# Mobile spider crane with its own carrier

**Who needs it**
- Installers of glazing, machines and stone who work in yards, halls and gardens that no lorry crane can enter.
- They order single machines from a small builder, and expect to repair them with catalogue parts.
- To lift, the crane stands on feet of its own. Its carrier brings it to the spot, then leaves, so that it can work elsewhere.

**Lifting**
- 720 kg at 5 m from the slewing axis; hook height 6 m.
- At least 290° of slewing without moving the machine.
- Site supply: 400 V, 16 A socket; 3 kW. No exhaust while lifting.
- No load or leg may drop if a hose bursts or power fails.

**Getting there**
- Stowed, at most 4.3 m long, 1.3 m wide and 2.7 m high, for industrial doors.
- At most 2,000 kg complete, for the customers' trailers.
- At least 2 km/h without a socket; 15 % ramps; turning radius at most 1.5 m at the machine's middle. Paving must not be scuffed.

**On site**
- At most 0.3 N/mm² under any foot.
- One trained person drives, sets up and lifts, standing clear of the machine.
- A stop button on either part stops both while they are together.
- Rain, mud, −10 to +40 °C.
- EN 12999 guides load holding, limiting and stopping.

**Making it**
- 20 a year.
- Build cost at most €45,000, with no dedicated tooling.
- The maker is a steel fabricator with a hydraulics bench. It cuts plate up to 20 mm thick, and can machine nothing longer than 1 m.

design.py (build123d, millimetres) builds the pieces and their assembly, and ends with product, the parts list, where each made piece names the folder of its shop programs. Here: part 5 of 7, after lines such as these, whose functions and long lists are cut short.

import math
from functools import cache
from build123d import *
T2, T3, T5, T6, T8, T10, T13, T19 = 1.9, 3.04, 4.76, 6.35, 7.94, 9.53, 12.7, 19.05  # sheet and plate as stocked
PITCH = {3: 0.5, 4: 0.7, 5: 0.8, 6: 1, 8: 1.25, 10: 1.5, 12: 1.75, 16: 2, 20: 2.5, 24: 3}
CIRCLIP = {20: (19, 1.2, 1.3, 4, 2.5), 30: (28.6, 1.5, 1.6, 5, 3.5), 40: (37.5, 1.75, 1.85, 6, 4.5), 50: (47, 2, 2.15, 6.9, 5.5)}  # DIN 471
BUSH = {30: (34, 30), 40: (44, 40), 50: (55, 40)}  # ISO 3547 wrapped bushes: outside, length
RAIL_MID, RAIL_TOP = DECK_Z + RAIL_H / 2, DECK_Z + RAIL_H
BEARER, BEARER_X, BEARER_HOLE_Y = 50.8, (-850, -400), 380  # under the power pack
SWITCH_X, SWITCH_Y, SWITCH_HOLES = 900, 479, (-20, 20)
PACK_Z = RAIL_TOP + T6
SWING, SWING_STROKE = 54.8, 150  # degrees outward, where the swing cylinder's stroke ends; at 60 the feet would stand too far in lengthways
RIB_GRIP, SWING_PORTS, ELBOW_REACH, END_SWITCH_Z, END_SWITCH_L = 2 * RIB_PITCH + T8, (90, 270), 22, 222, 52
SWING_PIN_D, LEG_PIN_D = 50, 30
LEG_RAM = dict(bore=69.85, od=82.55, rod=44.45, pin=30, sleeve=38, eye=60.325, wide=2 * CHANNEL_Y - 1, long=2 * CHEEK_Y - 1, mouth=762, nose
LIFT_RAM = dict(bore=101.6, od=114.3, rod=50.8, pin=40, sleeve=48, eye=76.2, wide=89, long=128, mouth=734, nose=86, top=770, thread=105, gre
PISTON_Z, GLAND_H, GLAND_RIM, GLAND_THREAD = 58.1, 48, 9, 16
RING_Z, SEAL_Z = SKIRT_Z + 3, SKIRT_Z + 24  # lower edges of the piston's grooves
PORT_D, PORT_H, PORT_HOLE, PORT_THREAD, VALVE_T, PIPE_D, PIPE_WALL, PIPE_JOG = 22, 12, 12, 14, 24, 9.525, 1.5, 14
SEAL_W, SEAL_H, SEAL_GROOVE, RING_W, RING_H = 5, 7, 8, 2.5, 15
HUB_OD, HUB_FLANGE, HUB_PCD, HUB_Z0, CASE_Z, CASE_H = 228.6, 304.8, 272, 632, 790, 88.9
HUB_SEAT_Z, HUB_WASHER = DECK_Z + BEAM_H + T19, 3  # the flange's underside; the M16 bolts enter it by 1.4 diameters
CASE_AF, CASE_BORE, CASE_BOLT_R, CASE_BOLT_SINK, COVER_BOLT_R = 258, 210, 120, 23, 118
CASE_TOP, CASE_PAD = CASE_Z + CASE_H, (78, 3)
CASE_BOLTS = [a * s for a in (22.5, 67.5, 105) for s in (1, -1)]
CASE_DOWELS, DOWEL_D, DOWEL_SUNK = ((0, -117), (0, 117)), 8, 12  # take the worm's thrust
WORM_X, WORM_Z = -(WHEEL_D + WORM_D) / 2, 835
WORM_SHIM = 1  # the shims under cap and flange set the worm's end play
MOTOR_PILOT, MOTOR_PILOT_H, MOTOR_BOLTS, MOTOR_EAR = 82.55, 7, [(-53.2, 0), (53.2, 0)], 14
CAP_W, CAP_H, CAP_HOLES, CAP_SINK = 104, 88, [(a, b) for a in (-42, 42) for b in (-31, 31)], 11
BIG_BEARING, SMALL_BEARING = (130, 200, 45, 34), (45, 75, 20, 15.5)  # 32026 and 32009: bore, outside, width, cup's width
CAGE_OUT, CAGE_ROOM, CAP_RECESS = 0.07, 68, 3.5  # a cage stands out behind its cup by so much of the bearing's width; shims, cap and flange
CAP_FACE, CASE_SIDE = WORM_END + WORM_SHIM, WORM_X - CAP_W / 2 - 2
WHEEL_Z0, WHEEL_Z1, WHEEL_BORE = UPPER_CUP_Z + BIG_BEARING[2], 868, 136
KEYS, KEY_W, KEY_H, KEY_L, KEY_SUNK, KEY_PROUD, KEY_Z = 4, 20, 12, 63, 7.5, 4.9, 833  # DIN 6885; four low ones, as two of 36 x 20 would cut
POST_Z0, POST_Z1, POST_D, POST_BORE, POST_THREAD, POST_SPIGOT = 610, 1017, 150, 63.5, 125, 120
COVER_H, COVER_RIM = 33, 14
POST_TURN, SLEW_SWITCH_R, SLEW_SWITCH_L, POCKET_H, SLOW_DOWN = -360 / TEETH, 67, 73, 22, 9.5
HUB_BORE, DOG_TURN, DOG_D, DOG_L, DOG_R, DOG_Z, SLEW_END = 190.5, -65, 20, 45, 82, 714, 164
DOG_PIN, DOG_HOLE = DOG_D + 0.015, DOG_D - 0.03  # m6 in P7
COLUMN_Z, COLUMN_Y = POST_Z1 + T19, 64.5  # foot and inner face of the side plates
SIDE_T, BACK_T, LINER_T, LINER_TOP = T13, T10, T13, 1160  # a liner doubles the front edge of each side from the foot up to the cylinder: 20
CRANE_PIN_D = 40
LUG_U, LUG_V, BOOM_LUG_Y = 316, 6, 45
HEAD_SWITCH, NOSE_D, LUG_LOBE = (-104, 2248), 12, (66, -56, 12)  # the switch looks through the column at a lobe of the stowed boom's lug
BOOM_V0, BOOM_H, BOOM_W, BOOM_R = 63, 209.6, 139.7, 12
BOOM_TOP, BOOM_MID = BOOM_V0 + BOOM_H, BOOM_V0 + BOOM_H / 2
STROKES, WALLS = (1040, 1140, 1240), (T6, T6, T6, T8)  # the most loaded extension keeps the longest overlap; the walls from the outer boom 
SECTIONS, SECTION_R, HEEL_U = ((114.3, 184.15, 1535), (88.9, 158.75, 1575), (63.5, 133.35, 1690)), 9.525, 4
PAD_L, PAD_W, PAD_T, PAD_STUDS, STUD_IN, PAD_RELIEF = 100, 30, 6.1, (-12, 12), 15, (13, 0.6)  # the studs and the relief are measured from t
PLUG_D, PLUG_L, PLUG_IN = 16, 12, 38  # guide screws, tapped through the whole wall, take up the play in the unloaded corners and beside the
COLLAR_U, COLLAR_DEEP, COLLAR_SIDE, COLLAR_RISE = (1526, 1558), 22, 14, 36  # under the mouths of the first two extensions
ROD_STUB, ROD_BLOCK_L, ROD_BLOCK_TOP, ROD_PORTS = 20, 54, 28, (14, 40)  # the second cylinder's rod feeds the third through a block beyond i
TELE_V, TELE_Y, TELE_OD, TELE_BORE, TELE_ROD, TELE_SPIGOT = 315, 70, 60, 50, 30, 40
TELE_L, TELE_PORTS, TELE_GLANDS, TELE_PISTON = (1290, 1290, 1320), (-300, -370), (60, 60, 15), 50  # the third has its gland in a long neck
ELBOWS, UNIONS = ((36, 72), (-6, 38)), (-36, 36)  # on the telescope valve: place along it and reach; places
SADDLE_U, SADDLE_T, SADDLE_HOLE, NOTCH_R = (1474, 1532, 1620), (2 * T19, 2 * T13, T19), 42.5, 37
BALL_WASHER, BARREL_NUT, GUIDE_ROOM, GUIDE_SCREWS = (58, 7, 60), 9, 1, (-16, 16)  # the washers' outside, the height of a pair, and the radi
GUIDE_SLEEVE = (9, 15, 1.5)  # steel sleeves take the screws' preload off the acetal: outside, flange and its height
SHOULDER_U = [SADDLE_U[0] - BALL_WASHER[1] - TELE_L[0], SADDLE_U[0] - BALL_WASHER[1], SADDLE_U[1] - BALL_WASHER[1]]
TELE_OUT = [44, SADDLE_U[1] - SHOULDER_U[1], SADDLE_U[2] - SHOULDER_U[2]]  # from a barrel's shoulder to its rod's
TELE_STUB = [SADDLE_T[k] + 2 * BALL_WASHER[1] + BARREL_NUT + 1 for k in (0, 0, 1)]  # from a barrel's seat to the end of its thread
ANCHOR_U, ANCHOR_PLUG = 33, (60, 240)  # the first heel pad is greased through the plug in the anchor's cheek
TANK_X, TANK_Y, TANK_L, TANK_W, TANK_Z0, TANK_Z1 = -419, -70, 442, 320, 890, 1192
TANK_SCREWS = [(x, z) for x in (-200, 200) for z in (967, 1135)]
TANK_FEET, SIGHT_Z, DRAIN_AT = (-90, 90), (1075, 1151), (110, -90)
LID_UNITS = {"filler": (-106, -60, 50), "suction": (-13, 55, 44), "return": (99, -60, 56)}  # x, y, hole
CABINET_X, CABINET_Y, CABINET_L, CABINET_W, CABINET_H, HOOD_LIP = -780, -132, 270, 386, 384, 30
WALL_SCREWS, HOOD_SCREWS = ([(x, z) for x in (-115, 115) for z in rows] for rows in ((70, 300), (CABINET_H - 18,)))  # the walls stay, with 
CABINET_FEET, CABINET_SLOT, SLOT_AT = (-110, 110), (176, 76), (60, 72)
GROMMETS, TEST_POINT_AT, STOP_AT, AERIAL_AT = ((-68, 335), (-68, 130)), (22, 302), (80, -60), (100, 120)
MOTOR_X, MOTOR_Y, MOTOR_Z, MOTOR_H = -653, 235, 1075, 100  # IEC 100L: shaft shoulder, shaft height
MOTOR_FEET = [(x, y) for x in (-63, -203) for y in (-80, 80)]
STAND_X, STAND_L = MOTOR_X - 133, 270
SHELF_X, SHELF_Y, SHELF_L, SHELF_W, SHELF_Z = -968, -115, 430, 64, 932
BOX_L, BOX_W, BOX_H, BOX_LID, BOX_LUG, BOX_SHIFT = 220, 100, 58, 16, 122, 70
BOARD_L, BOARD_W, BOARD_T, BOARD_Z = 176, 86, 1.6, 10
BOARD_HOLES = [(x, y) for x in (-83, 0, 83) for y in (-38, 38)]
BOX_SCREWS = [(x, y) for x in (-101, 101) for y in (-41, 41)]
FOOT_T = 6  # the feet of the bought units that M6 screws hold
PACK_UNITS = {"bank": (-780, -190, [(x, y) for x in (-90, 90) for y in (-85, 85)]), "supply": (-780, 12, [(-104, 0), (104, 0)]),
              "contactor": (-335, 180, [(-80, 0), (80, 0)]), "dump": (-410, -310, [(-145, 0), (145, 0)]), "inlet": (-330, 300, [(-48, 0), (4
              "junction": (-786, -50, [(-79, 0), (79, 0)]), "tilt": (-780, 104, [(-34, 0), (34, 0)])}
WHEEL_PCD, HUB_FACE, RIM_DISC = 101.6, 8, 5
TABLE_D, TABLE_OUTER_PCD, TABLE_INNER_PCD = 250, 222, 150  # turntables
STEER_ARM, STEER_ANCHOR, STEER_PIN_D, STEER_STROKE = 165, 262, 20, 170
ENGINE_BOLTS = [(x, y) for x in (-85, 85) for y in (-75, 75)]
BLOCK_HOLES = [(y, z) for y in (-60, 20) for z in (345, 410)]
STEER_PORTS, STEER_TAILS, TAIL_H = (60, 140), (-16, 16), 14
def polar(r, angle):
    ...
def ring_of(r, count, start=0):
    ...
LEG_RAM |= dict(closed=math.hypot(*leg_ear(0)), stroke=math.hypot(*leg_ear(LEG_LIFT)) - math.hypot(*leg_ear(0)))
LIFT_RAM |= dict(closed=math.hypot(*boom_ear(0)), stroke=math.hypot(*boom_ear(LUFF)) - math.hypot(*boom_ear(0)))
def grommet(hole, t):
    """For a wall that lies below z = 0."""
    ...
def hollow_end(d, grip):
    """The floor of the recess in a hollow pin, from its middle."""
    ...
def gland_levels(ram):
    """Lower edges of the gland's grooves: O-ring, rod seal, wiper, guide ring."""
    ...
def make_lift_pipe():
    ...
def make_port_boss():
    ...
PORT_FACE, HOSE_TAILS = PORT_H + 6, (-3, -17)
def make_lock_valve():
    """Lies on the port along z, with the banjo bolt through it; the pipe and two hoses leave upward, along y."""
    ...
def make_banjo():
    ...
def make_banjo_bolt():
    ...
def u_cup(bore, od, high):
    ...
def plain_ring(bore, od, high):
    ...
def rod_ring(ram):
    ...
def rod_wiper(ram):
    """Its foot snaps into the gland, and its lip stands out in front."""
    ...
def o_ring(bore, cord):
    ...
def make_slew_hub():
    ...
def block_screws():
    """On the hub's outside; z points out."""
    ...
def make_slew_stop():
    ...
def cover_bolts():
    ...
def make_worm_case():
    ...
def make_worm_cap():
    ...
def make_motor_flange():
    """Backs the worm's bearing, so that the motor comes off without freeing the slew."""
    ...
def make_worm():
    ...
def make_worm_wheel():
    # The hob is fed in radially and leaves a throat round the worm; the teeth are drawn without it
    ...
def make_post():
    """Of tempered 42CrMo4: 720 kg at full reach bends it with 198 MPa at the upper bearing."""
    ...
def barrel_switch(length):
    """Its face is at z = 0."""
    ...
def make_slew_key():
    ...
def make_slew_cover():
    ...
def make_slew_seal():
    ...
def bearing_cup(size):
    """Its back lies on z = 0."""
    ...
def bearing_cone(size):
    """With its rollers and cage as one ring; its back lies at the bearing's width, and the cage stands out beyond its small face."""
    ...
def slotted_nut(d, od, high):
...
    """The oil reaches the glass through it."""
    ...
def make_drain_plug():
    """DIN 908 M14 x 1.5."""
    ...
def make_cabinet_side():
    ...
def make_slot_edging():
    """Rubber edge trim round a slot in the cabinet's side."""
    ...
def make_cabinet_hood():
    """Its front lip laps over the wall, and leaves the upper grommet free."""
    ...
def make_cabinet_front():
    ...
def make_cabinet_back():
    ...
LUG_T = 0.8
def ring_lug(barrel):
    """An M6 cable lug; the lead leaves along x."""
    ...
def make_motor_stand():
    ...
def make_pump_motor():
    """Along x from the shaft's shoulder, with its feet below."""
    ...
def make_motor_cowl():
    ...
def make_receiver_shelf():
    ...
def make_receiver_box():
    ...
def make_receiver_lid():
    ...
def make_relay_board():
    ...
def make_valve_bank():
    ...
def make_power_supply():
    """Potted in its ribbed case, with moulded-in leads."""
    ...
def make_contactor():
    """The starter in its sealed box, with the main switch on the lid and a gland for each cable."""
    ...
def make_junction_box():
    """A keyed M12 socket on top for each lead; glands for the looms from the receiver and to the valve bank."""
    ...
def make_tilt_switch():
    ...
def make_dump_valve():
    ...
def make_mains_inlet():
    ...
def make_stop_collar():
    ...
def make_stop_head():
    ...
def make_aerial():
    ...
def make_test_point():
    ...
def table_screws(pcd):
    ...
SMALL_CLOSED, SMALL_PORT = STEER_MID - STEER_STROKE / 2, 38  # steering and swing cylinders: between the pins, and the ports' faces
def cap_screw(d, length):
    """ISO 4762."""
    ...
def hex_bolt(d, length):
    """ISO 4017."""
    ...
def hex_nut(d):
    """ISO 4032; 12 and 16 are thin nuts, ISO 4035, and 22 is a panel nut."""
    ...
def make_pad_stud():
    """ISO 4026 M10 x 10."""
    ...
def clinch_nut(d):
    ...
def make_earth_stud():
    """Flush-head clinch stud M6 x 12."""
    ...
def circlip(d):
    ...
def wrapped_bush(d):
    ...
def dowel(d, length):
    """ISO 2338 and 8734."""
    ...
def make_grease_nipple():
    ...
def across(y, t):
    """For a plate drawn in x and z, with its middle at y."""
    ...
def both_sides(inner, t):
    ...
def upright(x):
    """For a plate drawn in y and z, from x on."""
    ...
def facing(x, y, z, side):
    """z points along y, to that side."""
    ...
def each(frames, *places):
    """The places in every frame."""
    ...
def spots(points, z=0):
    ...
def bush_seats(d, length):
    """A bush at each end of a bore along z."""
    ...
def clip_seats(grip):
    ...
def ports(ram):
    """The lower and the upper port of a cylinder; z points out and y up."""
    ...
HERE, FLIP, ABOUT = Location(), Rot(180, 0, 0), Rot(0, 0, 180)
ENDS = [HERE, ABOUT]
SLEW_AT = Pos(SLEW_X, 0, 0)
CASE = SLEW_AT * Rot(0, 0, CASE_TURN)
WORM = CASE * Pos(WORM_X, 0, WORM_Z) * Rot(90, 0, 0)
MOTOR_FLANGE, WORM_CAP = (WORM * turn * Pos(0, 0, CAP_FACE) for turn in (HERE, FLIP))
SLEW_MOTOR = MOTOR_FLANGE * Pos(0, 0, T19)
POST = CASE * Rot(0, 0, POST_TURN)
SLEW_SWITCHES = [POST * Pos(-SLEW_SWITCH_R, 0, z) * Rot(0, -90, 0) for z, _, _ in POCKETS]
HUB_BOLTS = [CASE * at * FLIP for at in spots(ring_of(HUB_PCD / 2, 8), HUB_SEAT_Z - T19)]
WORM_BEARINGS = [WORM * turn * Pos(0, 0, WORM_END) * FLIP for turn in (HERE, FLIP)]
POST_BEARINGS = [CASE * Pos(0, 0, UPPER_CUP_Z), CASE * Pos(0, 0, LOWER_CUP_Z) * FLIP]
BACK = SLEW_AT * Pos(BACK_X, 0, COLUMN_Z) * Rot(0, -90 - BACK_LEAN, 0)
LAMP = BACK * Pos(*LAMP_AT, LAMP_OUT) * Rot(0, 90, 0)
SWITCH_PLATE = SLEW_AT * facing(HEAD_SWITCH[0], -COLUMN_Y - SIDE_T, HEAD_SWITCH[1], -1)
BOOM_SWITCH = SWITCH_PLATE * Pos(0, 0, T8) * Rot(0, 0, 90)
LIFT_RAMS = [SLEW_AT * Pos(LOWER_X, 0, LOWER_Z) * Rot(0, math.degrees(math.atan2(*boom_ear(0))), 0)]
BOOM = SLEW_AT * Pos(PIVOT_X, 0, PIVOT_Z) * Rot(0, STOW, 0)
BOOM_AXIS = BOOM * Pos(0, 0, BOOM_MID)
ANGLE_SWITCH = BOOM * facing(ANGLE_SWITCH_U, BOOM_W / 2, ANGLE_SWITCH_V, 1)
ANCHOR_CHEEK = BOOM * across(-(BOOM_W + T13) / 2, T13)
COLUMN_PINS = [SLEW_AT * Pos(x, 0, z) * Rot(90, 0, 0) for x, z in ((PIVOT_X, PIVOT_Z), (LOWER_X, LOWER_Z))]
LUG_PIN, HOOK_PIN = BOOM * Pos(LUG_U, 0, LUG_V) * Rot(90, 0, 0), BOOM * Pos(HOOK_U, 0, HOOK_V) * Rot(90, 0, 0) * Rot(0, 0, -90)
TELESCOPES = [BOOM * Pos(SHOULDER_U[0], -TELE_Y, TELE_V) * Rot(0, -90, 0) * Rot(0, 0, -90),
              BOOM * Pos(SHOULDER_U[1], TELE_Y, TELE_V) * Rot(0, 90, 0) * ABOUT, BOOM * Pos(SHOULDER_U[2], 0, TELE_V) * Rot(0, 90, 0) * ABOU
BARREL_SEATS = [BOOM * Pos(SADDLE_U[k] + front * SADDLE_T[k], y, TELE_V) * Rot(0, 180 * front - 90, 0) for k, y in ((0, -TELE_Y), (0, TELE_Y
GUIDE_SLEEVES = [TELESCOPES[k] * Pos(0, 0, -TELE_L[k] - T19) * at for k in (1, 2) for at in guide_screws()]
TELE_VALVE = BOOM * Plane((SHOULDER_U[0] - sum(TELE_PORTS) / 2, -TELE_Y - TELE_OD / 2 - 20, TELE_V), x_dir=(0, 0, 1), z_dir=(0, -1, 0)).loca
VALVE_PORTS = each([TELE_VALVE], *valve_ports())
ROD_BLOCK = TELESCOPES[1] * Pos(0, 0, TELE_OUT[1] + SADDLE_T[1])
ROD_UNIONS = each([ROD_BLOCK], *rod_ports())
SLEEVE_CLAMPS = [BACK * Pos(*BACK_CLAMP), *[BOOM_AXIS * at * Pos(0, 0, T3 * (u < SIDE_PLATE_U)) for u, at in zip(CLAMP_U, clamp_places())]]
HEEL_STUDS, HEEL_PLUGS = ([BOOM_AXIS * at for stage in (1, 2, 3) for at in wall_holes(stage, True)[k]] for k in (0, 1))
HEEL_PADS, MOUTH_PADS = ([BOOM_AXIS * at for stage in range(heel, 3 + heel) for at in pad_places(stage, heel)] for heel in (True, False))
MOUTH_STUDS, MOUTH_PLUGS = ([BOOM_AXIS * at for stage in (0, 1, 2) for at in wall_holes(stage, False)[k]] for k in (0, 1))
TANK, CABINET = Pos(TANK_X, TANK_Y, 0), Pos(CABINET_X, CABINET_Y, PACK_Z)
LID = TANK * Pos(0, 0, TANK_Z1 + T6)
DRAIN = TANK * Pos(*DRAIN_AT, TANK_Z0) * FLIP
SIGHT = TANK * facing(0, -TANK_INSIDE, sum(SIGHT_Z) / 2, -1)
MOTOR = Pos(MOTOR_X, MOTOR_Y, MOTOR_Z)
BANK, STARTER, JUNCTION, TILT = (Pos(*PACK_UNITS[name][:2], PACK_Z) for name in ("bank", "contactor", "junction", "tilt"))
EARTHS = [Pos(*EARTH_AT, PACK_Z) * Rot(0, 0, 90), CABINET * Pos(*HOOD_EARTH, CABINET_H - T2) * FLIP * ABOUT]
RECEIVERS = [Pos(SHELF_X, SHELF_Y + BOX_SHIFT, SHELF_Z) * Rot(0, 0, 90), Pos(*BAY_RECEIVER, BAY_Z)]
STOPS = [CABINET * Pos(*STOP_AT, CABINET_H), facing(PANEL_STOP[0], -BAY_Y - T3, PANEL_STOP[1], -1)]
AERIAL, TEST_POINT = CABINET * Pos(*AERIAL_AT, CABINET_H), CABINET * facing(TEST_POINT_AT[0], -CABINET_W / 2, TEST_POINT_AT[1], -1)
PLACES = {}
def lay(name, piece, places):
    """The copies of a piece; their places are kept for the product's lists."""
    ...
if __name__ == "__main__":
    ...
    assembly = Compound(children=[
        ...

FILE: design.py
        *lay("Lift piston seal", plain_ring(LIFT_RAM["bore"] - 2 * SEAL_W - 0.6, LIFT_RAM["bore"] + 0.6, SEAL_H), each(LIFT_RAMS, Pos(0, 0, SEAL_Z + 0.5))),  # Lift piston seal
        *lay("Lift gland O-ring", o_ring(LIFT_RAM["bore"] - 5.34, 3), each(LIFT_RAMS, Pos(0, 0, gland_levels(LIFT_RAM)[0] + 2))),  # Lift gland O-ring
        *lay("Lift rod seal", u_cup(LIFT_RAM["rod"] - 0.8, LIFT_RAM["rod"] + 2 * SEAL_W + 0.8, SEAL_H), each(LIFT_RAMS, Pos(0, 0, gland_levels(LIFT_RAM)[1] + 1))),  # Lift rod seal
        *lay("Lift wiper", rod_wiper(LIFT_RAM), each(LIFT_RAMS, Pos(0, 0, gland_levels(LIFT_RAM)[2]))),  # Lift wiper
        *lay("Lift rod guide ring", rod_ring(LIFT_RAM), each(LIFT_RAMS, Pos(0, 0, gland_levels(LIFT_RAM)[3] + 0.1))),  # Lift rod guide ring
        *lay("Lift port boss", make_port_boss(), each(LIFT_RAMS, *ports(LIFT_RAM))),  # Lift port boss
        *lay("Lift holding valve", make_lock_valve(), each(LIFT_RAMS, ports(LIFT_RAM)[0] * Pos(0, 0, PORT_FACE))),  # Lift holding valve
        *lay("Lift banjo", make_banjo(), each(LIFT_RAMS, ports(LIFT_RAM)[1] * Pos(0, 0, PORT_FACE))),  # Lift banjo
        *lay("Lift banjo bolt", make_banjo_bolt(), each(each(LIFT_RAMS, *ports(LIFT_RAM)), Pos(0, 0, PORT_FACE + VALVE_T))),  # Lift banjo bolt
        *lay("Lift pipe", make_lift_pipe(), each(LIFT_RAMS, Pos(-LIFT_RAM["od"] / 2 - PORT_FACE - VALVE_T / 2, 0, 0))),  # Lift pipe
        # slew
        *lay("Slew hub", make_slew_hub(), [CASE]),  # Slew hub
        *lay("Hub washer", plain_ring(17, 30, HUB_WASHER), HUB_BOLTS),  # Hub washer
        *lay("Hub bolt", cap_screw(16, 45), each(HUB_BOLTS, Pos(0, 0, HUB_WASHER))),  # Hub bolt
        *lay("Worm case", make_worm_case(), [CASE * Pos(0, 0, CASE_Z)]),  # Worm case
        *lay("Case dowel", dowel(DOWEL_D, 2 * DOWEL_SUNK), each([CASE], *spots(CASE_DOWELS, CASE_Z - DOWEL_SUNK))),  # Case dowel
        *lay("Slew stop", make_slew_stop(), [CASE * Rot(0, 0, DOG_TURN) * Pos(0, 0, DOG_Z)]),  # Slew stop
        *lay("Slew stop screw", cap_screw(12, 40), each([CASE], *block_screws())),  # Slew stop screw
        *lay("Slew stop pin", dowel(DOG_PIN, DOG_L), [CASE * Rot(0, 0, DOG_TURN + 180) * Pos(DOG_R - DOG_L, 0, DOG_Z) * Rot(0, 90, 0)]),  # Slew stop pin
        *lay("Case screw", cap_screw(10, 80), each([CASE], *spots([polar(CASE_BOLT_R, a) for a in CASE_BOLTS], CASE_TOP - CASE_BOLT_SINK))),  # Case screw
        *lay("Post bearing cup", bearing_cup(BIG_BEARING), POST_BEARINGS),  # Post bearing cup
        *lay("Post bearing cone", bearing_cone(BIG_BEARING), POST_BEARINGS),  # Post bearing cone
        *lay("Worm", make_worm(), [WORM]),  # Worm
        *lay("Worm bearing cup", bearing_cup(SMALL_BEARING), WORM_BEARINGS),  # Worm bearing cup
        *lay("Worm bearing cone", bearing_cone(SMALL_BEARING), WORM_BEARINGS),  # Worm bearing cone
        *lay("Worm shim", plain_ring(CAGE_ROOM, SMALL_BEARING[1] - 0.1, WORM_SHIM), each([MOTOR_FLANGE, WORM_CAP], FLIP)),  # Worm shim
        *lay("Worm cap", make_worm_cap(), [WORM_CAP]),  # Worm cap
        *lay("Slew grease nipple", make_grease_nipple(), [WORM_CAP * Pos(0, 0, T13), CASE * Pos(CASE_SIDE, 0, WORM_Z) * Rot(0, -90, 0)]),  # Slew grease nipple
        *lay("Worm cap screw", cap_screw(10, 30), each([WORM_CAP], *spots(CAP_HOLES, T13))),  # Worm cap screw
        *lay("Motor flange", make_motor_flange(), [MOTOR_FLANGE]),  # Motor flange
        *lay("Motor flange screw", cap_screw(10, 25), each([MOTOR_FLANGE], *spots(CAP_HOLES, T19 - CAP_SINK))),  # Motor flange screw
        *lay("Slew motor", make_slew_motor(), [SLEW_MOTOR]),  # Slew motor
        *lay("Slew motor shaft", make_slew_motor_shaft(), [SLEW_MOTOR]),  # Slew motor shaft
        *lay("Slew motor screw", cap_screw(12, 30), each([SLEW_MOTOR], *spots(MOTOR_BOLTS, MOTOR_EAR))),  # Slew motor screw
        *lay("Slew cover", make_slew_cover(), [CASE * Pos(0, 0, CASE_TOP)]),  # Slew cover
        *lay("Slew seal", make_slew_seal(), [CASE * Pos(0, 0, CASE_TOP + COVER_H - 15)]),  # Slew seal
        *lay("Cover screw", cap_screw(6, 25), each([CASE], *spots(cover_bolts(), CASE_TOP + COVER_RIM))),  # Cover screw
        *lay("Slew switch", barrel_switch(SLEW_SWITCH_L), SLEW_SWITCHES),  # Slew switch
        *lay("Slew switch nut", hex_nut(NOSE_D), each(SLEW_SWITCHES, Pos(0, 0, HUB_OD / 2 - SLEW_SWITCH_R))),  # Slew switch nut
        *lay("Post", make_post(), [POST]),  # Post
        *lay("Worm wheel", make_worm_wheel(), [POST * Pos(0, 0, WORM_Z)]),  # Worm wheel
        *lay("Slew key", make_slew_key(), [POST * Rot(0, 0, 360 * k / KEYS) * Pos(WHEEL_BORE / 2 - KEY_SUNK, 0, KEY_Z) * Rot(0, 90, 0) for k in range(KEYS)]),  # Slew key
        *lay("Dust ring", plain_ring(POST_D - 3.5, POST_D + 18, 16), [CASE * Pos(0, 0, CASE_TOP + COVER_H + 0.5)]),  # Dust ring
        *lay("Bearing shield", plain_ring(POST_THREAD + 0.4, BIG_BEARING[1] - 2, 1), [POST_BEARINGS[1] * Pos(0, 0, BIG_BEARING[2])]),  # Bearing shield
        *lay("Post nut", slotted_nut(POST_THREAD, 160, 21), [POST_BEARINGS[1] * Pos(0, 0, BIG_BEARING[2] + 1)]),  # Post nut
        # column
        *lay("Column foot", make_column_foot(), [SLEW_AT * Pos(0, 0, POST_Z1)]),  # Column foot
        *lay("Column gusset", make_gusset(), [SLEW_AT * Rot(0, 0, a) * Pos(POST_D / 2, -T10 / 2, POST_Z1) * Rot(-90, 0, 0) for a in range(45, 360, 90)]),  # Column gusset
        *lay("Column side", make_column_side(), each([SLEW_AT], *both_sides(COLUMN_Y, SIDE_T))),  # Column side
        *lay("Column liner", make_column_liner(), each([SLEW_AT], *both_sides(COLUMN_Y - LINER_T, LINER_T))),  # Column liner
        *lay("Column back", make_column_back(), [BACK * Pos(0, 0, -BACK_T)]),  # Column back
        *lay("Column web", make_column_web(), [SLEW_AT]),  # Column web
        *lay("Column ring", make_pin_ring(), each(COLUMN_PINS, Pos(0, 0, COLUMN_Y + SIDE_T))),  # Column ring
        *lay("Column key ring", make_pin_key_ring(), each(COLUMN_PINS, FLIP * Pos(0, 0, COLUMN_Y + SIDE_T))),  # Column key ring
        *lay("Switch plate", make_switch_plate(), [SWITCH_PLATE]),  # Switch plate
        *lay("Boom switch", make_boom_switch(), [BOOM_SWITCH]),  # Boom switch
        *lay("Boom switch screw", cap_screw(6, 30), [BOOM_SWITCH * Pos(x, 0, 24) for x in SWITCH_HOLES]),  # Boom switch screw
        *lay("Lamp base", make_lamp_base(), [LAMP]),  # Lamp base
        *lay("Lamp lens", make_lamp_lens(), [LAMP]),  # Lamp lens
        *lay("Lamp screw", cap_screw(6, 12), [BACK * Pos(LAMP_AT[0] - 14, LAMP_AT[1] + y, FOOT_T) for y in LAMP_HOLES]),  # Lamp screw
        *lay("Column pin", make_column_pin(), COLUMN_PINS),  # Column pin
        *lay("Column circlip", circlip(CRANE_PIN_D), each(COLUMN_PINS, *clip_seats(COLUMN_GRIP))),  # Column circlip
        *lay("Column pin nipple", make_grease_nipple(), each(COLUMN_PINS, Pos(0, 0, hollow_end(CRANE_PIN_D, COLUMN_GRIP)))),  # Column pin nipple
        *lay("Sleeve clamp", make_sleeve_clamp(), SLEEVE_CLAMPS),  # Sleeve clamp
        *lay("Sleeve clamp screw", cap_screw(6, 12), each(SLEEVE_CLAMPS, Pos(0, 0, 2))),  # Sleeve clamp screw
        # boom
        *lay("Near boom half", make_near_boom_half(), [BOOM_AXIS]),  # Near boom half
        *lay("Far boom half", make_far_boom_half(), [BOOM_AXIS]),  # Far boom half
        *lay("Boom heel", make_boom_heel(), [BOOM_AXIS * upright(-T5)]),  # Boom heel
        *lay("Boom lug", make_boom_lug(), each([BOOM], *both_sides(BOOM_LUG_Y, T13))),  # Boom lug
        *lay("Lug ring", make_pin_ring(), [LUG_PIN * Pos(0, 0, BOOM_LUG_Y + T13)]),  # Lug ring
        *lay("Lug key ring", make_pin_key_ring(), [LUG_PIN * FLIP * Pos(0, 0, BOOM_LUG_Y + T13)]),  # Lug key ring
        *lay("Pivot tube", make_pivot_tube(), COLUMN_PINS[:1]),  # Pivot tube
        *lay("Pivot bush", wrapped_bush(CRANE_PIN_D), each(COLUMN_PINS[:1], *bush_seats(CRANE_PIN_D, 2 * COLUMN_Y - 1))),  # Pivot bush
        *lay("Mouth doubler", make_mouth_doubler(), [BOOM]),  # Mouth doubler
        *lay("Boom side plate", make_boom_side_plate(), each([BOOM], *both_sides(BOOM_W / 2, T3))),  # Boom side plate
        *lay("Boom nipple", make_grease_nipple(), each([BOOM_AXIS], *grease_holes(0))),  # Boom nipple
        *lay("Boom angle switch", make_tilt_switch(), [ANGLE_SWITCH]),  # Boom angle switch
        *lay("Angle switch screw", cap_screw(6, 12), each([ANGLE_SWITCH], *spots(PACK_UNITS["tilt"][2], FOOT_T))),  # Angle switch screw
        *lay("Anchor", make_anchor(), [BOOM * upright(ANCHOR_U)]),  # Anchor
        *lay("Anchor gusset", make_gusset(), [BOOM * Plane((ANCHOR_U + T19, y, BOOM_TOP), x_dir=(0, 0, 1), z_dir=(0, 1, 0)).location for y in (-34, 6)]),  # Anchor gusset
        *lay("Anchor cheek", make_anchor_cheek(), [ANCHOR_CHEEK]),  # Anchor cheek
        *lay("Anchor cheek plug", hex_bolt(12, 12), [ANCHOR_CHEEK * Pos(*ANCHOR_PLUG, T13)]),  # Anchor cheek plug
        *lay("Lug pin", make_lug_pin(), [LUG_PIN]),  # Lug pin
        *lay("Lug circlip", circlip(CRANE_PIN_D), each([LUG_PIN], *clip_seats(LUG_GRIP))),  # Lug circlip
        *lay("First extension", make_first_extension(), [BOOM_AXIS]),  # First extension
        *lay("First saddle", make_first_saddle(), [BOOM * upright(SADDLE_U[0] + k * SADDLE_T[0] / 2) for k in (0, 1)]),  # First saddle
        *lay("First collar", make_first_collar(), [BOOM * upright(COLLAR_U[0])]),  # First collar
        *lay("Second extension", make_second_extension(), [BOOM_AXIS]),  # Second extension
        *lay("Second saddle", make_second_saddle(), [BOOM * upright(SADDLE_U[1] + k * SADDLE_T[1] / 2) for k in (0, 1)]),  # Second saddle
        *lay("Second collar", make_second_collar(), [BOOM * upright(COLLAR_U[1])]),  # Second collar
        *lay("Third extension", make_third_extension(), [BOOM_AXIS]),  # Third extension
        *lay("Third saddle", make_third_saddle(), [BOOM * upright(SADDLE_U[2])]),  # Third saddle
        *lay("Head plate", make_head_plate(), each([BOOM], *both_sides(SECTIONS[2][0] / 2, T10))),  # Head plate
        *lay("Boom heel pad", make_boom_pad(), HEEL_PADS[:2]),  # Boom heel pad
        *lay("Heel pad", make_slide_pad(), HEEL_PADS[2:]),  # Heel pad
        *lay("Heel stud", make_pad_stud(), each(HEEL_STUDS, Pos(0, 0, 10 - T6))),  # Heel stud
        *lay("Heel plug", make_guide_plug(), each(HEEL_PLUGS, Pos(0, 0, PAD_T) * FLIP)),  # Heel plug
        *lay("Boom mouth pad", make_boom_pad(), MOUTH_PADS[:2]),  # Boom mouth pad
        *lay("Mouth pad", make_slide_pad(), MOUTH_PADS[2:]),  # Mouth pad
        *lay("Pad shim", make_pad_shim(), [BOOM_AXIS * at for stage in (0, 1, 2) for at in shim_places(stage)]),  # Pad shim
        *lay("Mouth stud", make_pad_stud(), MOUTH_STUDS),  # Mouth stud
        *lay("Mouth plug", make_guide_plug(), each(MOUTH_PLUGS, Pos(0, 0, -T6 - PAD_T))),  # Mouth plug
        *lay("First telescope barrel", telescope_barrel(0), [TELESCOPES[0]]),  # First telescope barrel
        *lay("First telescope rod", telescope_rod(0), [TELESCOPES[0]]),  # First telescope rod
        *lay("Second telescope barrel", telescope_barrel(1), [TELESCOPES[1]]),  # Second telescope barrel
        *lay("Second telescope rod", telescope_rod(1), [TELESCOPES[1]]),  # Second telescope rod
        *lay("Third telescope barrel", telescope_barrel(2), [TELESCOPES[2]]),  # Third telescope barrel
        *lay("Third telescope rod", telescope_rod(2), [TELESCOPES[2]]),  # Third telescope rod
        *lay("Seat washer", make_seat_washer(), BARREL_SEATS),  # Seat washer
        *lay("Ball washer", make_ball_washer(), BARREL_SEATS),  # Ball washer
        *lay("Barrel nut", slotted_nut(TELE_SPIGOT, 58, BARREL_NUT), each(BARREL_SEATS[1::2], Pos(0, 0, BALL_WASHER[1]))),  # Barrel nut
        *lay("Barrel yoke", make_barrel_yoke(), [BOOM * upright(SHOULDER_U[1] - TELE_L[1] - T19)]),  # Barrel yoke
        *lay("Barrel shoe", make_barrel_shoe(), [BOOM * upright(SHOULDER_U[2] - TELE_L[2] - T19)]),  # Barrel shoe
        *lay("Barrel guide sleeve", make_guide_sleeve(), GUIDE_SLEEVES),  # Barrel guide sleeve
        *lay("Barrel guide screw", cap_screw(6, 30), each(GUIDE_SLEEVES, Pos(0, 0, GUIDE_SLEEVE[2]))),  # Barrel guide screw
        *lay("Rod spacer", make_rod_spacer(), [TELESCOPES[0] * Pos(0, 0, TELE_OUT[0])]),  # Rod spacer
        *lay("Anchor screw", cap_screw(16, 130), [TELESCOPES[0] * Pos(0, 0, TELE_OUT[0] + ROD_SPACER_L + T19)]),  # Anchor screw
        *lay("Rod screw", cap_screw(16, 45), [TELESCOPES[2] * Pos(0, 0, TELE_OUT[2] + SADDLE_T[2])]),  # Rod screw
        *lay("Rod port block", make_rod_block(), [ROD_BLOCK]),  # Rod port block
        *lay("Rod nut", hex_nut(ROD_STUB), [ROD_BLOCK * Pos(0, 0, ROD_BLOCK_L)]),  # Rod nut
        *lay("Rod union", hose_fitting(26, False), ROD_UNIONS),  # Rod union
        *lay("Telescope valve", make_telescope_valve(), [TELE_VALVE]),  # Telescope valve
        *lay("Long elbow", hose_fitting(ELBOWS[0][1], True), VALVE_PORTS[:1]),  # Long elbow
        *lay("Short elbow", hose_fitting(ELBOWS[1][1], True), VALVE_PORTS[1:2]),  # Short elbow
        *lay("Hose union", hose_fitting(26, False), VALVE_PORTS[2:]),  # Hose union
        *lay("Telescope banjo bolt", make_banjo_bolt(), [TELE_VALVE * Pos(0, z - sum(TELE_PORTS) / 2, VALVE_T) for z in TELE_PORTS]),  # Telescope banjo bolt
        *lay("Hook", make_hook(), [Pos(HOOK_PIN.position)]),  # Hook
        *lay("Hook pin", make_hook_pin(), [HOOK_PIN]),  # Hook pin
        *lay("Hook circlip", circlip(LEG_PIN_D), each([HOOK_PIN], *clip_seats(HOOK_GRIP))),  # Hook circlip
        # power pack
        *lay("Pack plate", make_pack_plate(), [Pos(0, 0, RAIL_TOP)]),  # Pack plate
        *lay("Pack plate screw", cap_screw(6, 16), [Pos(x, s * BEARER_HOLE_Y, PACK_Z) for x in BEARER_X for s in (-1, 1)]),  # Pack plate screw
        *lay("Tank shell", make_tank_shell(), [TANK]),  # Tank shell
        *lay("Tank back", make_tank_back(), [TANK * Pos(0, 0, TANK_Z0 + T3) * across(TANK_INSIDE - T3 / 2, T3)]),  # Tank back
        *lay("Tank end", make_tank_end(), each([TANK], *ENDS)),  # Tank end
        *lay("Tank lid", make_tank_lid(), [TANK * Pos(0, 0, TANK_Z1)]),  # Tank lid
        *lay("Tank panel", make_tank_panel(), each([TANK], *ENDS)),  # Tank panel
        *lay("Tank nut", clinch_nut(6), [TANK * facing(x, s * (TANK_W / 2 - T3), z, -s) for x, z in TANK_SCREWS[::-1] for s in (-1, 1)]),  # Tank nut
        *lay("Drain boss", make_port_boss(), [DRAIN]),  # Drain boss
        *lay("Drain seal", plain_ring(PORT_THREAD + 0.2, 18, 1.5), [DRAIN * Pos(0, 0, PORT_FACE)]),  # Drain seal
        *lay("Drain plug", make_drain_plug(), [DRAIN * Pos(0, 0, PORT_FACE + 1.5)]),  # Drain plug
        *lay("Tank screw", hex_bolt(6, 12), [TANK * facing(x, s * (TANK_W / 2 + T3), z, s) for s in (-1, 1) for x, z in TANK_SCREWS]),  # Tank screw
        *lay("Filler", make_filler(), [LID * Pos(*LID_UNITS["filler"][:2])]),  # Filler
        *lay("Suction filter", make_suction_filter(), [LID * Pos(*LID_UNITS["suction"][:2])]),  # Suction filter
        *lay("Return filter", make_return_filter(), [LID * Pos(*LID_UNITS["return"][:2])]),  # Return filter
        *lay("Lid screw", cap_screw(6, 12), each([LID], *spots(lid_screws(), FOOT_T))),  # Lid screw
        *lay("Sight glass", make_sight_glass(), [SIGHT]),  # Sight glass
        *lay("Sight glass nut", hex_nut(10), [SIGHT * Pos(0, z - sum(SIGHT_Z) / 2, -T3) * FLIP for z in SIGHT_Z]),  # Sight glass nut
        *lay("Sight glass bolt", make_sight_glass_bolt(), [SIGHT * Pos(0, z - sum(SIGHT_Z) / 2, 20) for z in SIGHT_Z]),  # Sight glass bolt
        *lay("Cabinet side", make_cabinet_side(), each([CABINET], *ENDS)),  # Cabinet side
        *lay("Cabinet hood", make_cabinet_hood(), [CABINET]),  # Cabinet hood
        *lay("Cabinet back", make_cabinet_back(), [CABINET * across((CABINET_W - T2) / 2, T2)]),  # Cabinet back
        *lay("Cabinet front", make_cabinet_front(), [CABINET * across((T2 - CABINET_W) / 2, T2)]),  # Cabinet front
        *lay("Wall screw", cap_screw(4, 8), [CABINET * facing(x, s * CABINET_W / 2, z, s) for s in (-1, 1) for x, z in WALL_SCREWS]),  # Wall screw
        *lay("Hood screw", cap_screw(4, 10), [CABINET * facing(x, s * CABINET_W / 2 - T2 * (s < 0), z, s) for s in (-1, 1) for x, z in HOOD_SCREWS]),  # Hood screw
        *lay("Hood nut", clinch_nut(4), [CABINET * facing(x, s * (CABINET_W / 2 - 2 * T2), z, -s) for x, z in sorted(WALL_SCREWS + HOOD_SCREWS)[::-1] for s in (-1, 1)]),  # Hood nut
        *lay("Slot edging", make_slot_edging(), each(each([CABINET], *ENDS), upright(CABINET_L / 2) * Pos(*SLOT_AT))),  # Slot edging
        *lay("Earth lug", ring_lug(4.9), EARTHS),  # Earth lug
        *lay("Earth screw", cap_screw(6, 8), [EARTHS[0] * Pos(0, 0, LUG_T)]),  # Earth screw
        *lay("Earth stud", make_earth_stud(), [EARTHS[1] * Pos(0, 0, -T2)]),  # Earth stud
        *lay("Earth nut", hex_nut(6), [EARTHS[1] * Pos(0, 0, LUG_T)]),  # Earth nut
        *lay("Grommet", grommet(60, T2), [CABINET * facing(x, -CABINET_W / 2, z, -1) for x, z in GROMMETS]),  # Grommet
        *lay("Stop collar", make_stop_collar(), STOPS),  # Stop collar
        *lay("Stop button", make_stop_head(), STOPS),  # Stop button

        *lay("Aerial", make_aerial(), [AERIAL]),  # Aerial
        *lay("Test point", make_test_point(), [TEST_POINT]),  # Test point
        *lay("Panel nut", hex_nut(22), [at * Pos(0, 0, -t) * FLIP for at, t in ((STOPS[0], T2), (AERIAL, T2), (TEST_POINT, T2), (STOPS[1], T3))]),  # Panel nut
        *lay("Motor stand", make_motor_stand(), [Pos(STAND_X, MOTOR_Y, PACK_Z)]),  # Motor stand
        *lay("Pump motor", make_pump_motor(), [MOTOR]),  # Pump motor
        *lay("Motor cowl", make_motor_cowl(), [MOTOR * Rot(0, -90, 0)]),  # Motor cowl
        *lay("Motor screw", cap_screw(10, 20), [MOTOR * at * FLIP for at in spots(MOTOR_FEET, -MOTOR_H - T5)]),  # Motor screw
        *lay("Valve bank", make_valve_bank(), [BANK]),  # Valve bank
        *lay("Power supply", make_power_supply(), [Pos(*PACK_UNITS["supply"][:2], PACK_Z)]),  # Power supply
        *lay("Contactor", make_contactor(), [STARTER]),  # Contactor
        *lay("Junction box", make_junction_box(), [JUNCTION]),  # Junction box
        *lay("Tilt switch", make_tilt_switch(), [TILT]),  # Tilt switch
        *lay("Dump valve", make_dump_valve(), [Pos(*PACK_UNITS["dump"][:2], PACK_Z)]),  # Dump valve
        *lay("Mains inlet", make_mains_inlet(), [Pos(*PACK_UNITS["inlet"][:2], PACK_Z)]),  # Mains inlet
        *lay("Receiver shelf", make_receiver_shelf(), [Pos(SHELF_X, SHELF_Y, PACK_Z)]),  # Receiver shelf
        *lay("Foot screw", cap_screw(6, 10), [Pos(x, y, PACK_Z + t) for (x, y), t in zip(pack_holes(), [T3] * 4 + [T2] * 4 + [T3] * 2)]),  # Foot screw
        *lay("Unit screw", cap_screw(6, 12), [Pos(x, y, PACK_Z + t) for (x, y), t in zip(pack_holes()[10:], [T5] * 4 + [FOOT_T] * 16)]),  # Unit screw
        *lay("Receiver box", make_receiver_box(), RECEIVERS),  # Receiver box
        *lay("Receiver lid", make_receiver_lid(), each(RECEIVERS, Pos(0, 0, BOX_H))),  # Receiver lid
        *lay("Relay board", make_relay_board(), each(RECEIVERS, Pos(0, 0, BOARD_Z))),  # Relay board
        *lay("Board screw", cap_screw(3, 8), each(RECEIVERS, *spots(BOARD_HOLES, BOARD_Z + BOARD_T))),  # Board screw
        *lay("Receiver lid screw", cap_screw(4, 16), each(RECEIVERS, *spots(BOX_SCREWS, BOX_H + 8))),  # Receiver lid screw
        *lay("Shelf nut", clinch_nut(6), [RECEIVERS[0] * Pos(s * BOX_LUG, 0, -T3) * FLIP for s in (-1, 1)]),  # Shelf nut
        *lay("Shelf screw", cap_screw(6, 16), [RECEIVERS[0] * Pos(s * BOX_LUG, 0, FOOT_T) for s in (-1, 1)]),  # Shelf screw
    ])

    # ============================================================ the product's lists
    def every(*names):
        return [f"{name}-{k + 1}" for name in names for k in range(len(PLACES[name]))]

    def some(name, *numbers):
        return [f"{name}-{k}" for k in numbers]

    def share(k, count, *names):
        """The copies that belong to the k-th of count like units."""
        return [copy for name in names for copy in every(name)[k * len(PLACES[name]) // count:(k + 1) * len(PLACES[name]) // count]]

    def at(frame, x=0, y=0, z=0):
        return [round(v, 3) for v in (frame * Pos(x, y, z)).position]

    def way(frame, x=0, y=0, z=0):
        return [round(v, 6) + 0 for v in (frame * Pos(x, y, z)).position - frame.position]

    def place(copy):
        name, _, k = copy.rpartition("-")
        return PLACES[name][int(k) - 1]

    def put(copies, direction, travel):
        return [{"put": copies, "from": list(direction), "travel": travel}]

    def fit(copies, travel, direction=(0, 0, 1)):
        """Steps for copies that each come in along a direction of their own frame."""
        ways = {}
        for copy in copies:
            ways.setdefault(tuple(way(place(copy), *direction)), []).append(copy)
        return [step for direction, lot in ways.items() for step in put(lot, direction, travel)]

    def outward(copies, frame, travel):
        """Steps for plates that come on from the two sides of a frame."""
        return [step for copy in copies for step in put([copy], way(frame, y=math.copysign(1, (frame.inverse() * place(copy)).position.Y)), travel)]

    def first(*copies):
        return [{"put": list(copies)}]

    def group(name, steps, direction, travel):
        return [{"group": name, "steps": steps}, *put(["@" + name], direction, travel)]

    def pairs(kind, these, those):
        return [[a, b, kind] for a in these for b in those]

    def matched(kind, these, those):
        return [[a, b, kind] for a, b in zip(these, those)]

    def made(finish, material, *names, folder=None):
        return {name: {"folder": folder or name.lower().replace(" ", "_"), "material": material, "finish": finish} for name in names}

    def bought(unit, finish, material, grams, *threads, **more):
        return {"bought": unit, "finish": finish, "material": material, "grams": grams, **({"threads": list(threads)} if threads else {}), **more}

    def thread(male, d, start, end, pitch=None):
        return {"male": male, "d": d, "pitch": pitch or PITCH[d], "from": list(start), "to": list(end)}

    def tapped(d, points, z0, z1):
        return [thread(False, d, (x, y, z0), (x, y, z1)) for x, y in points]

    def standard(size, *names):
        return {name: {"bought": size} for name in names}

    S355, S235, ALLOY, BRONZE = "structural steel S355", "mild steel S235", "alloy steel 42CrMo4", "phosphor bronze"
    BLUE, RED, BLACK, ZINC = "#2646b4 paint", "#e8261b paint", "#161618 paint", "zinc steel"
    UPWARD, DOWNWARD = (0, 0, 1), (0, 0, -1)
    ENGINE_UNIT, PUMP_UNIT = "petrol engine 389 cc, 7.6 kW, upright shaft, 12 V starter, with gear pump 6 cm3", "motor pump unit, IEC 100L, 3 kW 400 V 6.3 A, gear pump 4.2 cm3, 210 bar"
    AXLE_UNIT = "hydraulic motor axle, 900 N m, with differential and spring brake, lifted at 20 bar through its own port"
    SWING_UNIT = f"hydraulic cylinder 40/25 x {SWING_STROKE}, eye ends for 20 mm pins {SMALL_CLOSED:.0f} apart when closed, 210 bar, with end-of-stroke switch 12 V"
    SLEW_UNIT = "orbital hydraulic motor 125 cm3, SAE A two-bolt flange, 25 mm keyed shaft, with cross-port relief valves 145 bar"
    PANEL_THREAD = thread(True, 22, (0, 0, -24), (0, 0, 0), 1.5)

    def ram_pieces(p, ram):
        bore, rod, top = ram["bore"], ram["rod"], ram["mouth"]
        pieces = made(BLACK, S355, f"{p} cylinder tube", f"{p} cylinder base", f"{p} rod eye", f"{p} gland") | made("steel", S355, f"{p} piston") | made("chrome", S355, f"{p} piston rod")
        pieces |= made("bronze", BRONZE, f"{p} base sleeve") | made(ZINC, S235, f"{p} pipe") | made(BLACK, S355, f"{p} port boss", folder="port_boss")
        pieces[f"{p} cylinder tube"]["threads"] = [thread(False, ram["thread"], (0, 0, top - GLAND_THREAD), (0, 0, top), 1.5)]
        pieces[f"{p} gland"]["threads"] = [thread(True, ram["thread"], (0, 0, top - GLAND_THREAD), (0, 0, top - 4), 1.5)]
        return pieces | standard("ISO4032 M24", f"{p} piston nut") | standard("ORING 24x2.5", f"{p} piston O-ring") | {
            f"{p} eye bush": bush(ram["pin"]),
            f"{p} guide ring": bought(f"split guide ring {bore} x {RING_W} x {RING_H}, fabric laminate", "brown plastic", "phenolic laminate", 12),
            f"{p} rod guide ring": bought(f"split guide ring {rod} x {RING_W} x {RING_H}, fabric laminate", "brown plastic", "phenolic laminate", 8),
            f"{p} piston seal": bought(f"compact piston seal {bore} x {SEAL_H}", "black rubber", "rubber NBR", 9),
            f"{p} gland O-ring": bought(f"O-ring {bore - 5:.0f} x 3", "black rubber", "rubber NBR", 2),
            f"{p} rod seal": bought(f"hydraulic rod seal {rod} x {SEAL_H}, u-cup of polyurethane 93 Shore A, 400 bar", "blue rubber", "TPU", 5),
            f"{p} wiper": bought(f"rod wiper seal {rod} x 5", "black rubber", "rubber NBR", 3),
            f"{p} holding valve": (bought("double pilot-operated check valve for 3/8 inch tube, 350 bar", ZINC, "steel", 950)
                                   if p == "Leg" else bought("counterbalance valve for 3/8 inch tube, with pressure sensor and 120 bar relief on the lowering side, 350 bar", ZINC, "steel", 950)),
            f"{p} banjo": bought("banjo for 3/8 inch tube, with cutting ring", ZINC, "steel", 70),
            f"{p} banjo bolt": BANJO_BOLT}

    def bush(d):
        return bought(f"wrapped composite bush {d} x {BUSH[d][0]} x {BUSH[d][1]}", "tin-plated steel", "mild steel strip with sintered bronze and PTFE lining", {30: 45, 40: 80, 50: 125}[d])

    def clip(d):
        groove, t, slot = CIRCLIP[d][:3]
        return bought(f"shaft circlip DIN 471 {d} x {t}, groove {groove} x {slot}", "blackened spring steel", "spring steel", d * d // 280)

    def bearing(name, number, size, grams):
        unit = f"taper roller bearing {number}, {size[0]} x {size[1]} x {size[2]}"
        return {f"{name} cup": bought(unit, "ground steel", "bearing steel 100Cr6", grams // 3), f"{name} cone": bought(unit, "ground steel", "bearing steel 100Cr6", grams - grams // 3)}

    def telescope_unit(k, name):
        unit = f"hydraulic cylinder {TELE_BORE}/{TELE_ROD} x {STROKES[k]}, 210 bar, " + ("tail mounted", "neck mounted, with counterbalance valve and two feeds through its rod", "neck mounted, with counterbalance valve")[k]
        mount = (-TELE_L[k] - TELE_STUB[k], 18 - TELE_L[k] - TELE_STUB[k]) if k == 0 else (TELE_STUB[k] - 18, TELE_STUB[k])
        ports = [thread(False, PORT_THREAD, (TELE_OD / 2 + 20, 0, z), (TELE_OD / 2 + 8, 0, z), 1.5) for z in TELE_PORTS] if k == 0 else tapped(6, [(x, 0) for x in GUIDE_SCREWS], -TELE_L[k], 13 - TELE_L[k])
        rod_end = thread(True, ROD_STUB, (0, 0, STUB_END - 26), (0, 0, STUB_END)) if k == 1 else thread(False, 16, (0, 0, TELE_OUT[k]), (0, 0, TELE_OUT[k] - 35))
        return {f"{name} telescope barrel": bought(unit, "#26272a paint", "steel", (11600, 11200, 11800)[k], thread(True, TELE_SPIGOT, (0, 0, mount[0]), (0, 0, mount[1]), 1.5), *ports),
                f"{name} telescope rod": bought(unit, "chrome", "steel", (7000, 6600, 8100)[k], rod_end)}

    def grommets(hole, *names):
        return dict.fromkeys(names, bought(f"rubber grommet for a {hole} mm hole", "black rubber", "rubber EPDM", hole // 7))

    NIPPLE = bought("cone-head grease nipple M8 x 1", ZINC, "zinc steel", 4.4, thread(True, 8, (0, 0, -5.5), (0, 0, 0), 1))
    BANJO_BOLT = bought("banjo bolt M14 x 1.5, with its two sealing rings", ZINC, "steel", 45, thread(True, PORT_THREAD, (0, 0, -VALVE_T - 10), (0, 0, -VALVE_T + 2), 1.5))
    GUIDE_PLUG = bought("self-locking steel guide screw M16 x 1.5 x 12, faced with polyamide", "blackened steel", "steel", 14, thread(True, PLUG_D, (0, 0, 0), (0, 0, PLUG_L), 1.5))
    FITTING_THREAD = thread(True, PORT_THREAD, (0, 0, -10), (0, 0, 0), 1.5)
    UNION = bought("straight hose union M14 x 1.5", ZINC, "steel", 45, FITTING_THREAD)
    PANEL_NUT = bought("panel nut M22 x 1.5", "black plastic", "PA6", 3, thread(False, 22, (0, 0, 0), (0, 0, 5), 1.5))

    # Screws, glands and piston nuts go in with thread-locking compound, those in the tank's lid with sealant; the hub's bolts, on washers of 300 HV, and the slew stop's screws are of class 12.9 and the others 8.8.
    # Bushes, pads and the inner legs' walls are greased on fitting, and later through their nipples and holes. The units on the tank and the sight glass come with their gaskets, which are not drawn
    pieces = {
        **made(ZINC, S235, "Deck", "Deck end", "Spine", "Bulkhead", "Engine deck", "Engine guard", "Guard floor", "Stop panel", "Cradle side", "Receiver shelf", "Leg cap", "Leg loop", "Pad shim"),
        **made(ZINC, S355, "Bolster", "Dock block", "Dock peg", "Steering lug", "Steering gusset", "Cradle top", "Cradle drum", "Cradle plate", "Cradle arch", "Cradle web", "Axle seat", "Cheek", "Inner cheek", "Hinge plate", "Hinge key plate", "Throat plate", "Cheek tie",
               "Clevis plate", "Clevis guard", "Leg channel", "Fish plate", "Bridge plate", "Pin plate", "Ear plate", "Ear ring", "Ear key ring", "Ear bridge", "Switch strap", "Leg boss", "Inner leg", "Foot stem", "Knee plate", "Stem end", "Stop block", "Foot plate"),
        **made(BLUE, S355, "Rail", "End member", "End rib", "Crane beam", "Crane plate", "Crane rib", "Pack bearer", "Swing tube", "Corner plate", "Rail doubler", "End doubler", "Rail pad", "Dock lug", "Dock guide"),
        **made(RED, S355, "Slew hub", "Worm case", "Worm cap", "Motor flange", "Column foot", "Column side", "Column liner", "Column back", "Column web", "Switch plate", "Near boom half", "Far boom half", "Boom heel",
               "Boom lug", "Boom side plate", "Anchor cheek", "Pivot tube", "Mouth doubler", "Anchor"),
        **made(RED, S355, "Column gusset", "Anchor gusset", folder="gusset"), **made(RED, S355, "Column ring", "Lug ring", folder="pin_ring"),
        **made(RED, S355, "Column key ring", "Lug key ring", folder="pin_key_ring"), **made(RED, ALLOY, "Post"), **made("steel", ALLOY, "Slew stop"),
        **made(BLACK, S355, "First extension", "Second extension", "Third extension", "First saddle", "Second saddle", "Third saddle", "First collar", "Second collar", "Head plate", "Rod spacer"),
        **made(BLACK, S235, "Pack plate", "Tank shell", "Tank back", "Tank end", "Tank lid", "Tank panel", "Cabinet side", "Cabinet hood", "Cabinet front", "Cabinet back", "Motor stand"),
        **made(ZINC, ALLOY, "Swing pin", "Leg pin", "Swing cylinder pin", "Steering pin"), **made("blackened steel", ALLOY, "Column pin", "Lug pin", "Hook pin"),
        **made("steel", ALLOY, "Worm"), **made("bronze", BRONZE, "Worm wheel", "Thrust washer"), **made(BLACK, S355, "Drain boss", folder="port_boss"), **made("#6b6e73 paint", S355, "Slew cover"),
        **made("black plastic", "acetal (POM)", "Heel pad", "Mouth pad", folder="slide_pad"), **made("black plastic", "acetal (POM)", "Boom heel pad", "Boom mouth pad", folder="boom_pad"),
        **made("black plastic", "acetal (POM)", "Barrel yoke", "Barrel shoe"), **made("blackened steel", ALLOY, "Seat washer", "Ball washer"), **made("green", "FR4", "Relay board"),
        **ram_pieces("Leg", LEG_RAM), **ram_pieces("Lift", LIFT_RAM),
        **standard("ISO4762 M3x8", "Board screw"), **standard("ISO4762 M4x8", "Wall screw"), **standard("ISO4762 M4x10", "Hood screw"), **standard("ISO4762 M4x16", "Receiver lid screw"),
        **standard("ISO4762 M6x8", "Earth screw", "Ground screw"), **standard("ISO4762 M6x10", "Foot screw", "Stop screw"),
        **standard("ISO4762 M6x12", "Lamp screw", "Lid screw", "Unit screw", "Selector screw", "Bypass screw", "Docking plug screw", "Hose clamp screw", "Angle switch screw", "Brake pump screw", "Sleeve clamp screw"),
        **standard("ISO4762 M6x16", "Pack plate screw", "Shelf screw"), **standard("ISO4762 M6x25", "Cover screw"),
        **standard("ISO4762 M6x30", "Leg switch screw", "Boom switch screw", "Barrel guide screw"),
        **standard("ISO4762 M8x20", "Engine screw", "Block screw"), **standard("ISO4762 M10x25", "Motor flange screw"), **standard("ISO4762 M10x30", "Worm cap screw"),
        **standard("ISO4762 M12x30", "Slew motor screw"), **standard("ISO4762 M12x40", "Slew stop screw"),
        **standard("ISO4762 M10x20", "Turntable screw", "Cradle screw", "Motor screw"), **standard("ISO4762 M10x35", "Sole screw"), **standard("ISO4762 M10x80", "Case screw"),
        **standard("ISO4762 M16x45", "Hub bolt", "Rod screw"), **standard("ISO7089 M16", "Hub washer"), **standard("ISO4762 M16x130", "Anchor screw"),
        **standard("ISO4017 M6x12", "Tank screw", "Bay screw"), **standard("ISO4017 M12x12", "Anchor cheek plug"), **standard("ISO4017 M12x20", "Wheel bolt"), **standard("ISO4017 M12x30", "Axle bolt"),
        **standard("ISO7040 M10", "Sole nut"), **standard("ISO4032 M6", "Earth nut"), **standard("ISO4032 M10", "Sight glass nut"), **standard("ISO4032 M20", "Rod nut"), **standard("ISO4035 M12x1", "Slew switch nut", "Extension switch nut", "Foot switch nut", "Pin switch nut"),
        **standard("ISO4035 M16", "Ball stud nut"), **standard("CLINCH M4", "Hood nut"), **standard("CLINCH M6", "Tank nut", "Shelf nut"), **standard("STUD M6x12", "Earth stud"),
        **standard("ISO4026 M10x10", "Heel stud", "Mouth stud"), **standard("ISO2338 8x24", "Case dowel"),
        "Slew stop pin": bought("hardened dowel pin 20 m6 x 45, ISO 8734", "ground steel", "bearing steel 100Cr6", 110),
        **bearing("Post bearing", 32026, BIG_BEARING, 4950), **bearing("Worm bearing", 32009, SMALL_BEARING, 340),
        "Swing bush": bush(SWING_PIN_D), "Leg bush": bush(LEG_PIN_D), "Pivot bush": bush(CRANE_PIN_D),
        "Steering circlip": clip(STEER_PIN_D), "Swing cylinder circlip": clip(STEER_PIN_D), "Swing circlip": clip(SWING_PIN_D), "Leg circlip": clip(LEG_PIN_D), "Hook circlip": clip(LEG_PIN_D),
        "Column circlip": clip(CRANE_PIN_D), "Lug circlip": clip(CRANE_PIN_D),
        **dict.fromkeys(("Heel plug", "Mouth plug", "Heel glide", "Mouth glide"), GUIDE_PLUG), "Telescope banjo bolt": BANJO_BOLT, "Steering banjo bolt": BANJO_BOLT,
        **dict.fromkeys(("Panel nut", "Isolator nut", "Fuse holder nut", "Docking socket nut"), PANEL_NUT),
        "Turntable outer ring": bought("four-point slewing bearing 250 x 110 x 28", "blackened steel", "steel C45", 3600, *tapped(10, table_screws(TABLE_OUTER_PCD), 28, 10)),
        "Turntable inner ring": bought("four-point slewing bearing 250 x 110 x 28", "blackened steel", "steel C45", 3500, *tapped(10, table_screws(TABLE_INNER_PCD), 0, 18)),
        "Axle": bought(AXLE_UNIT, BLACK, "aluminium", 27000),
        "Half shaft": bought(AXLE_UNIT, BLACK, "steel", 3000, *tapped(12, ring_of(WHEEL_PCD / 2, 4, 45), HUB_FACE, HUB_FACE - 14)),
        "Rim": bought("wheel 18 x 9.50-8, lugged tyre on steel rim, 4 holes on 101.6", "#c9ccd2 paint", "steel", 3200),
        "Tyre": bought("wheel 18 x 9.50-8, lugged tyre on steel rim, 4 holes on 101.6", "black rubber", "rubber NR", 6000),
        "Steering barrel": bought(f"hydraulic cylinder 40/25 x {STEER_STROKE}, eye ends for 20 mm pins, 180 bar", BLACK, "steel", 2500,
                                  *[thread(False, PORT_THREAD, (SMALL_PORT, 0, z), (SMALL_PORT - 12, 0, z), 1.5) for z in STEER_PORTS]),
        "Steering bypass": bought("cross-port needle valve, banjo mounted on ports 80 apart, 250 bar", BLACK, "steel", 620),
        "Steering rod": bought(f"hydraulic cylinder 40/25 x {STEER_STROKE}, eye ends for 20 mm pins, 180 bar", "chrome", "steel", 1500),
        "Swing barrel": bought(SWING_UNIT, BLACK, "steel", 2500, *[thread(False, PORT_THREAD, (SMALL_PORT, 0, z), (SMALL_PORT - 12, 0, z), 1.5) for z in SWING_PORTS]),
        "Swing rod": bought(SWING_UNIT, "chrome", "steel", 1500), "Swing elbow": bought("adjustable hose elbow M14 x 1.5 with restrictor", ZINC, "steel", 90, FITTING_THREAD),
        "Leg selector": bought("double 6/2 selector valve with 140 bar reliefs on the swing ports, solenoids 12 V 0.5 A, 250 bar", BLACK, "aluminium", 3900),
        "Isolator": bought("battery isolator switch 12 V 100 A", "red plastic", "PA6", 90, PANEL_THREAD),
        "Fuse holder": bought("sealed panel fuse holder M22 with fuse 15 A", "black plastic", "PA6", 30, PANEL_THREAD),
        "Docking socket": bought("blind-mate socket, 8 poles, IP67, panel mount M22, bridges its stop loop and its travel release when empty", "black plastic", "PA6", 70, PANEL_THREAD),
        "Docking plug": bought("blind-mate plug, 8 poles, IP67, on a floating mount, bridges its stop loop when free", "black plastic", "PA6", 160),
        "Crankcase": bought(ENGINE_UNIT, "#55575a paint", "aluminium", 22000, *tapped(8, ENGINE_BOLTS, 0, 18)),
        "Engine shroud": bought(ENGINE_UNIT, "#b01c2e paint", "steel", 5000), "Silencer": bought(ENGINE_UNIT, "aluminium", "steel", 2200),
        "Starter": bought(ENGINE_UNIT, ZINC, "steel", 1800), "Fuel tank": bought(ENGINE_UNIT, "black plastic", "HDPE", 2200), "Travel pump": bought(ENGINE_UNIT, "aluminium", "aluminium", 2400),
        "Carrier oil tank": bought("hydraulic tank 8 l with baffle, filter and breather, filled", BLACK, "steel", 10500),
        "Oil cooler": bought("oil cooler 50 W/K with fan 12 V 4 A and thermostat", BLACK, "aluminium", 3200, *tapped(8, BLOCK_HOLES, 0, 18)),
        "Bypass valve": bought("bypass needle valve, 250 bar", ZINC, "steel", 380), "Brake pump": bought("brake release hand pump 1.4 cm3 a stroke, with 35 bar relief and return valve", ZINC, "steel", 650),
        "Battery": bought("sealed lead battery 12 V 24 Ah in its tray, with 100 A terminal fuse", "black plastic", "PP", 8200),
        "Travel valve block": bought("proportional valve block 12 V, travel section and two steering sections limited to 3 l/min, with brake shuttle and relief valve 180 bar", "#a88a3c paint", "aluminium", 7000, *tapped(8, BLOCK_HOLES, 0, 18)),
        "Docking pin": bought("ball lock pin 25 x 50", ZINC, "steel", 340), "Cross pin": bought("ball lock pin 20 x 95 with ring", ZINC, "steel", 400),
        **dict.fromkeys(("Grease nipple", "Slew grease nipple", "Leg pin nipple", "Column pin nipple", "Boom nipple"), NIPPLE),
        "Worm shim": bought("shim ring 68 x 75 x 1, steel", "steel", "steel strip, cold rolled", 6),
        "Hose clamp": bought("twin hose clamp 12 on its foot", "black plastic", "PP", 25), "Sleeve clamp": bought("rubber-lined hose clamp 46", ZINC, "steel", 40),
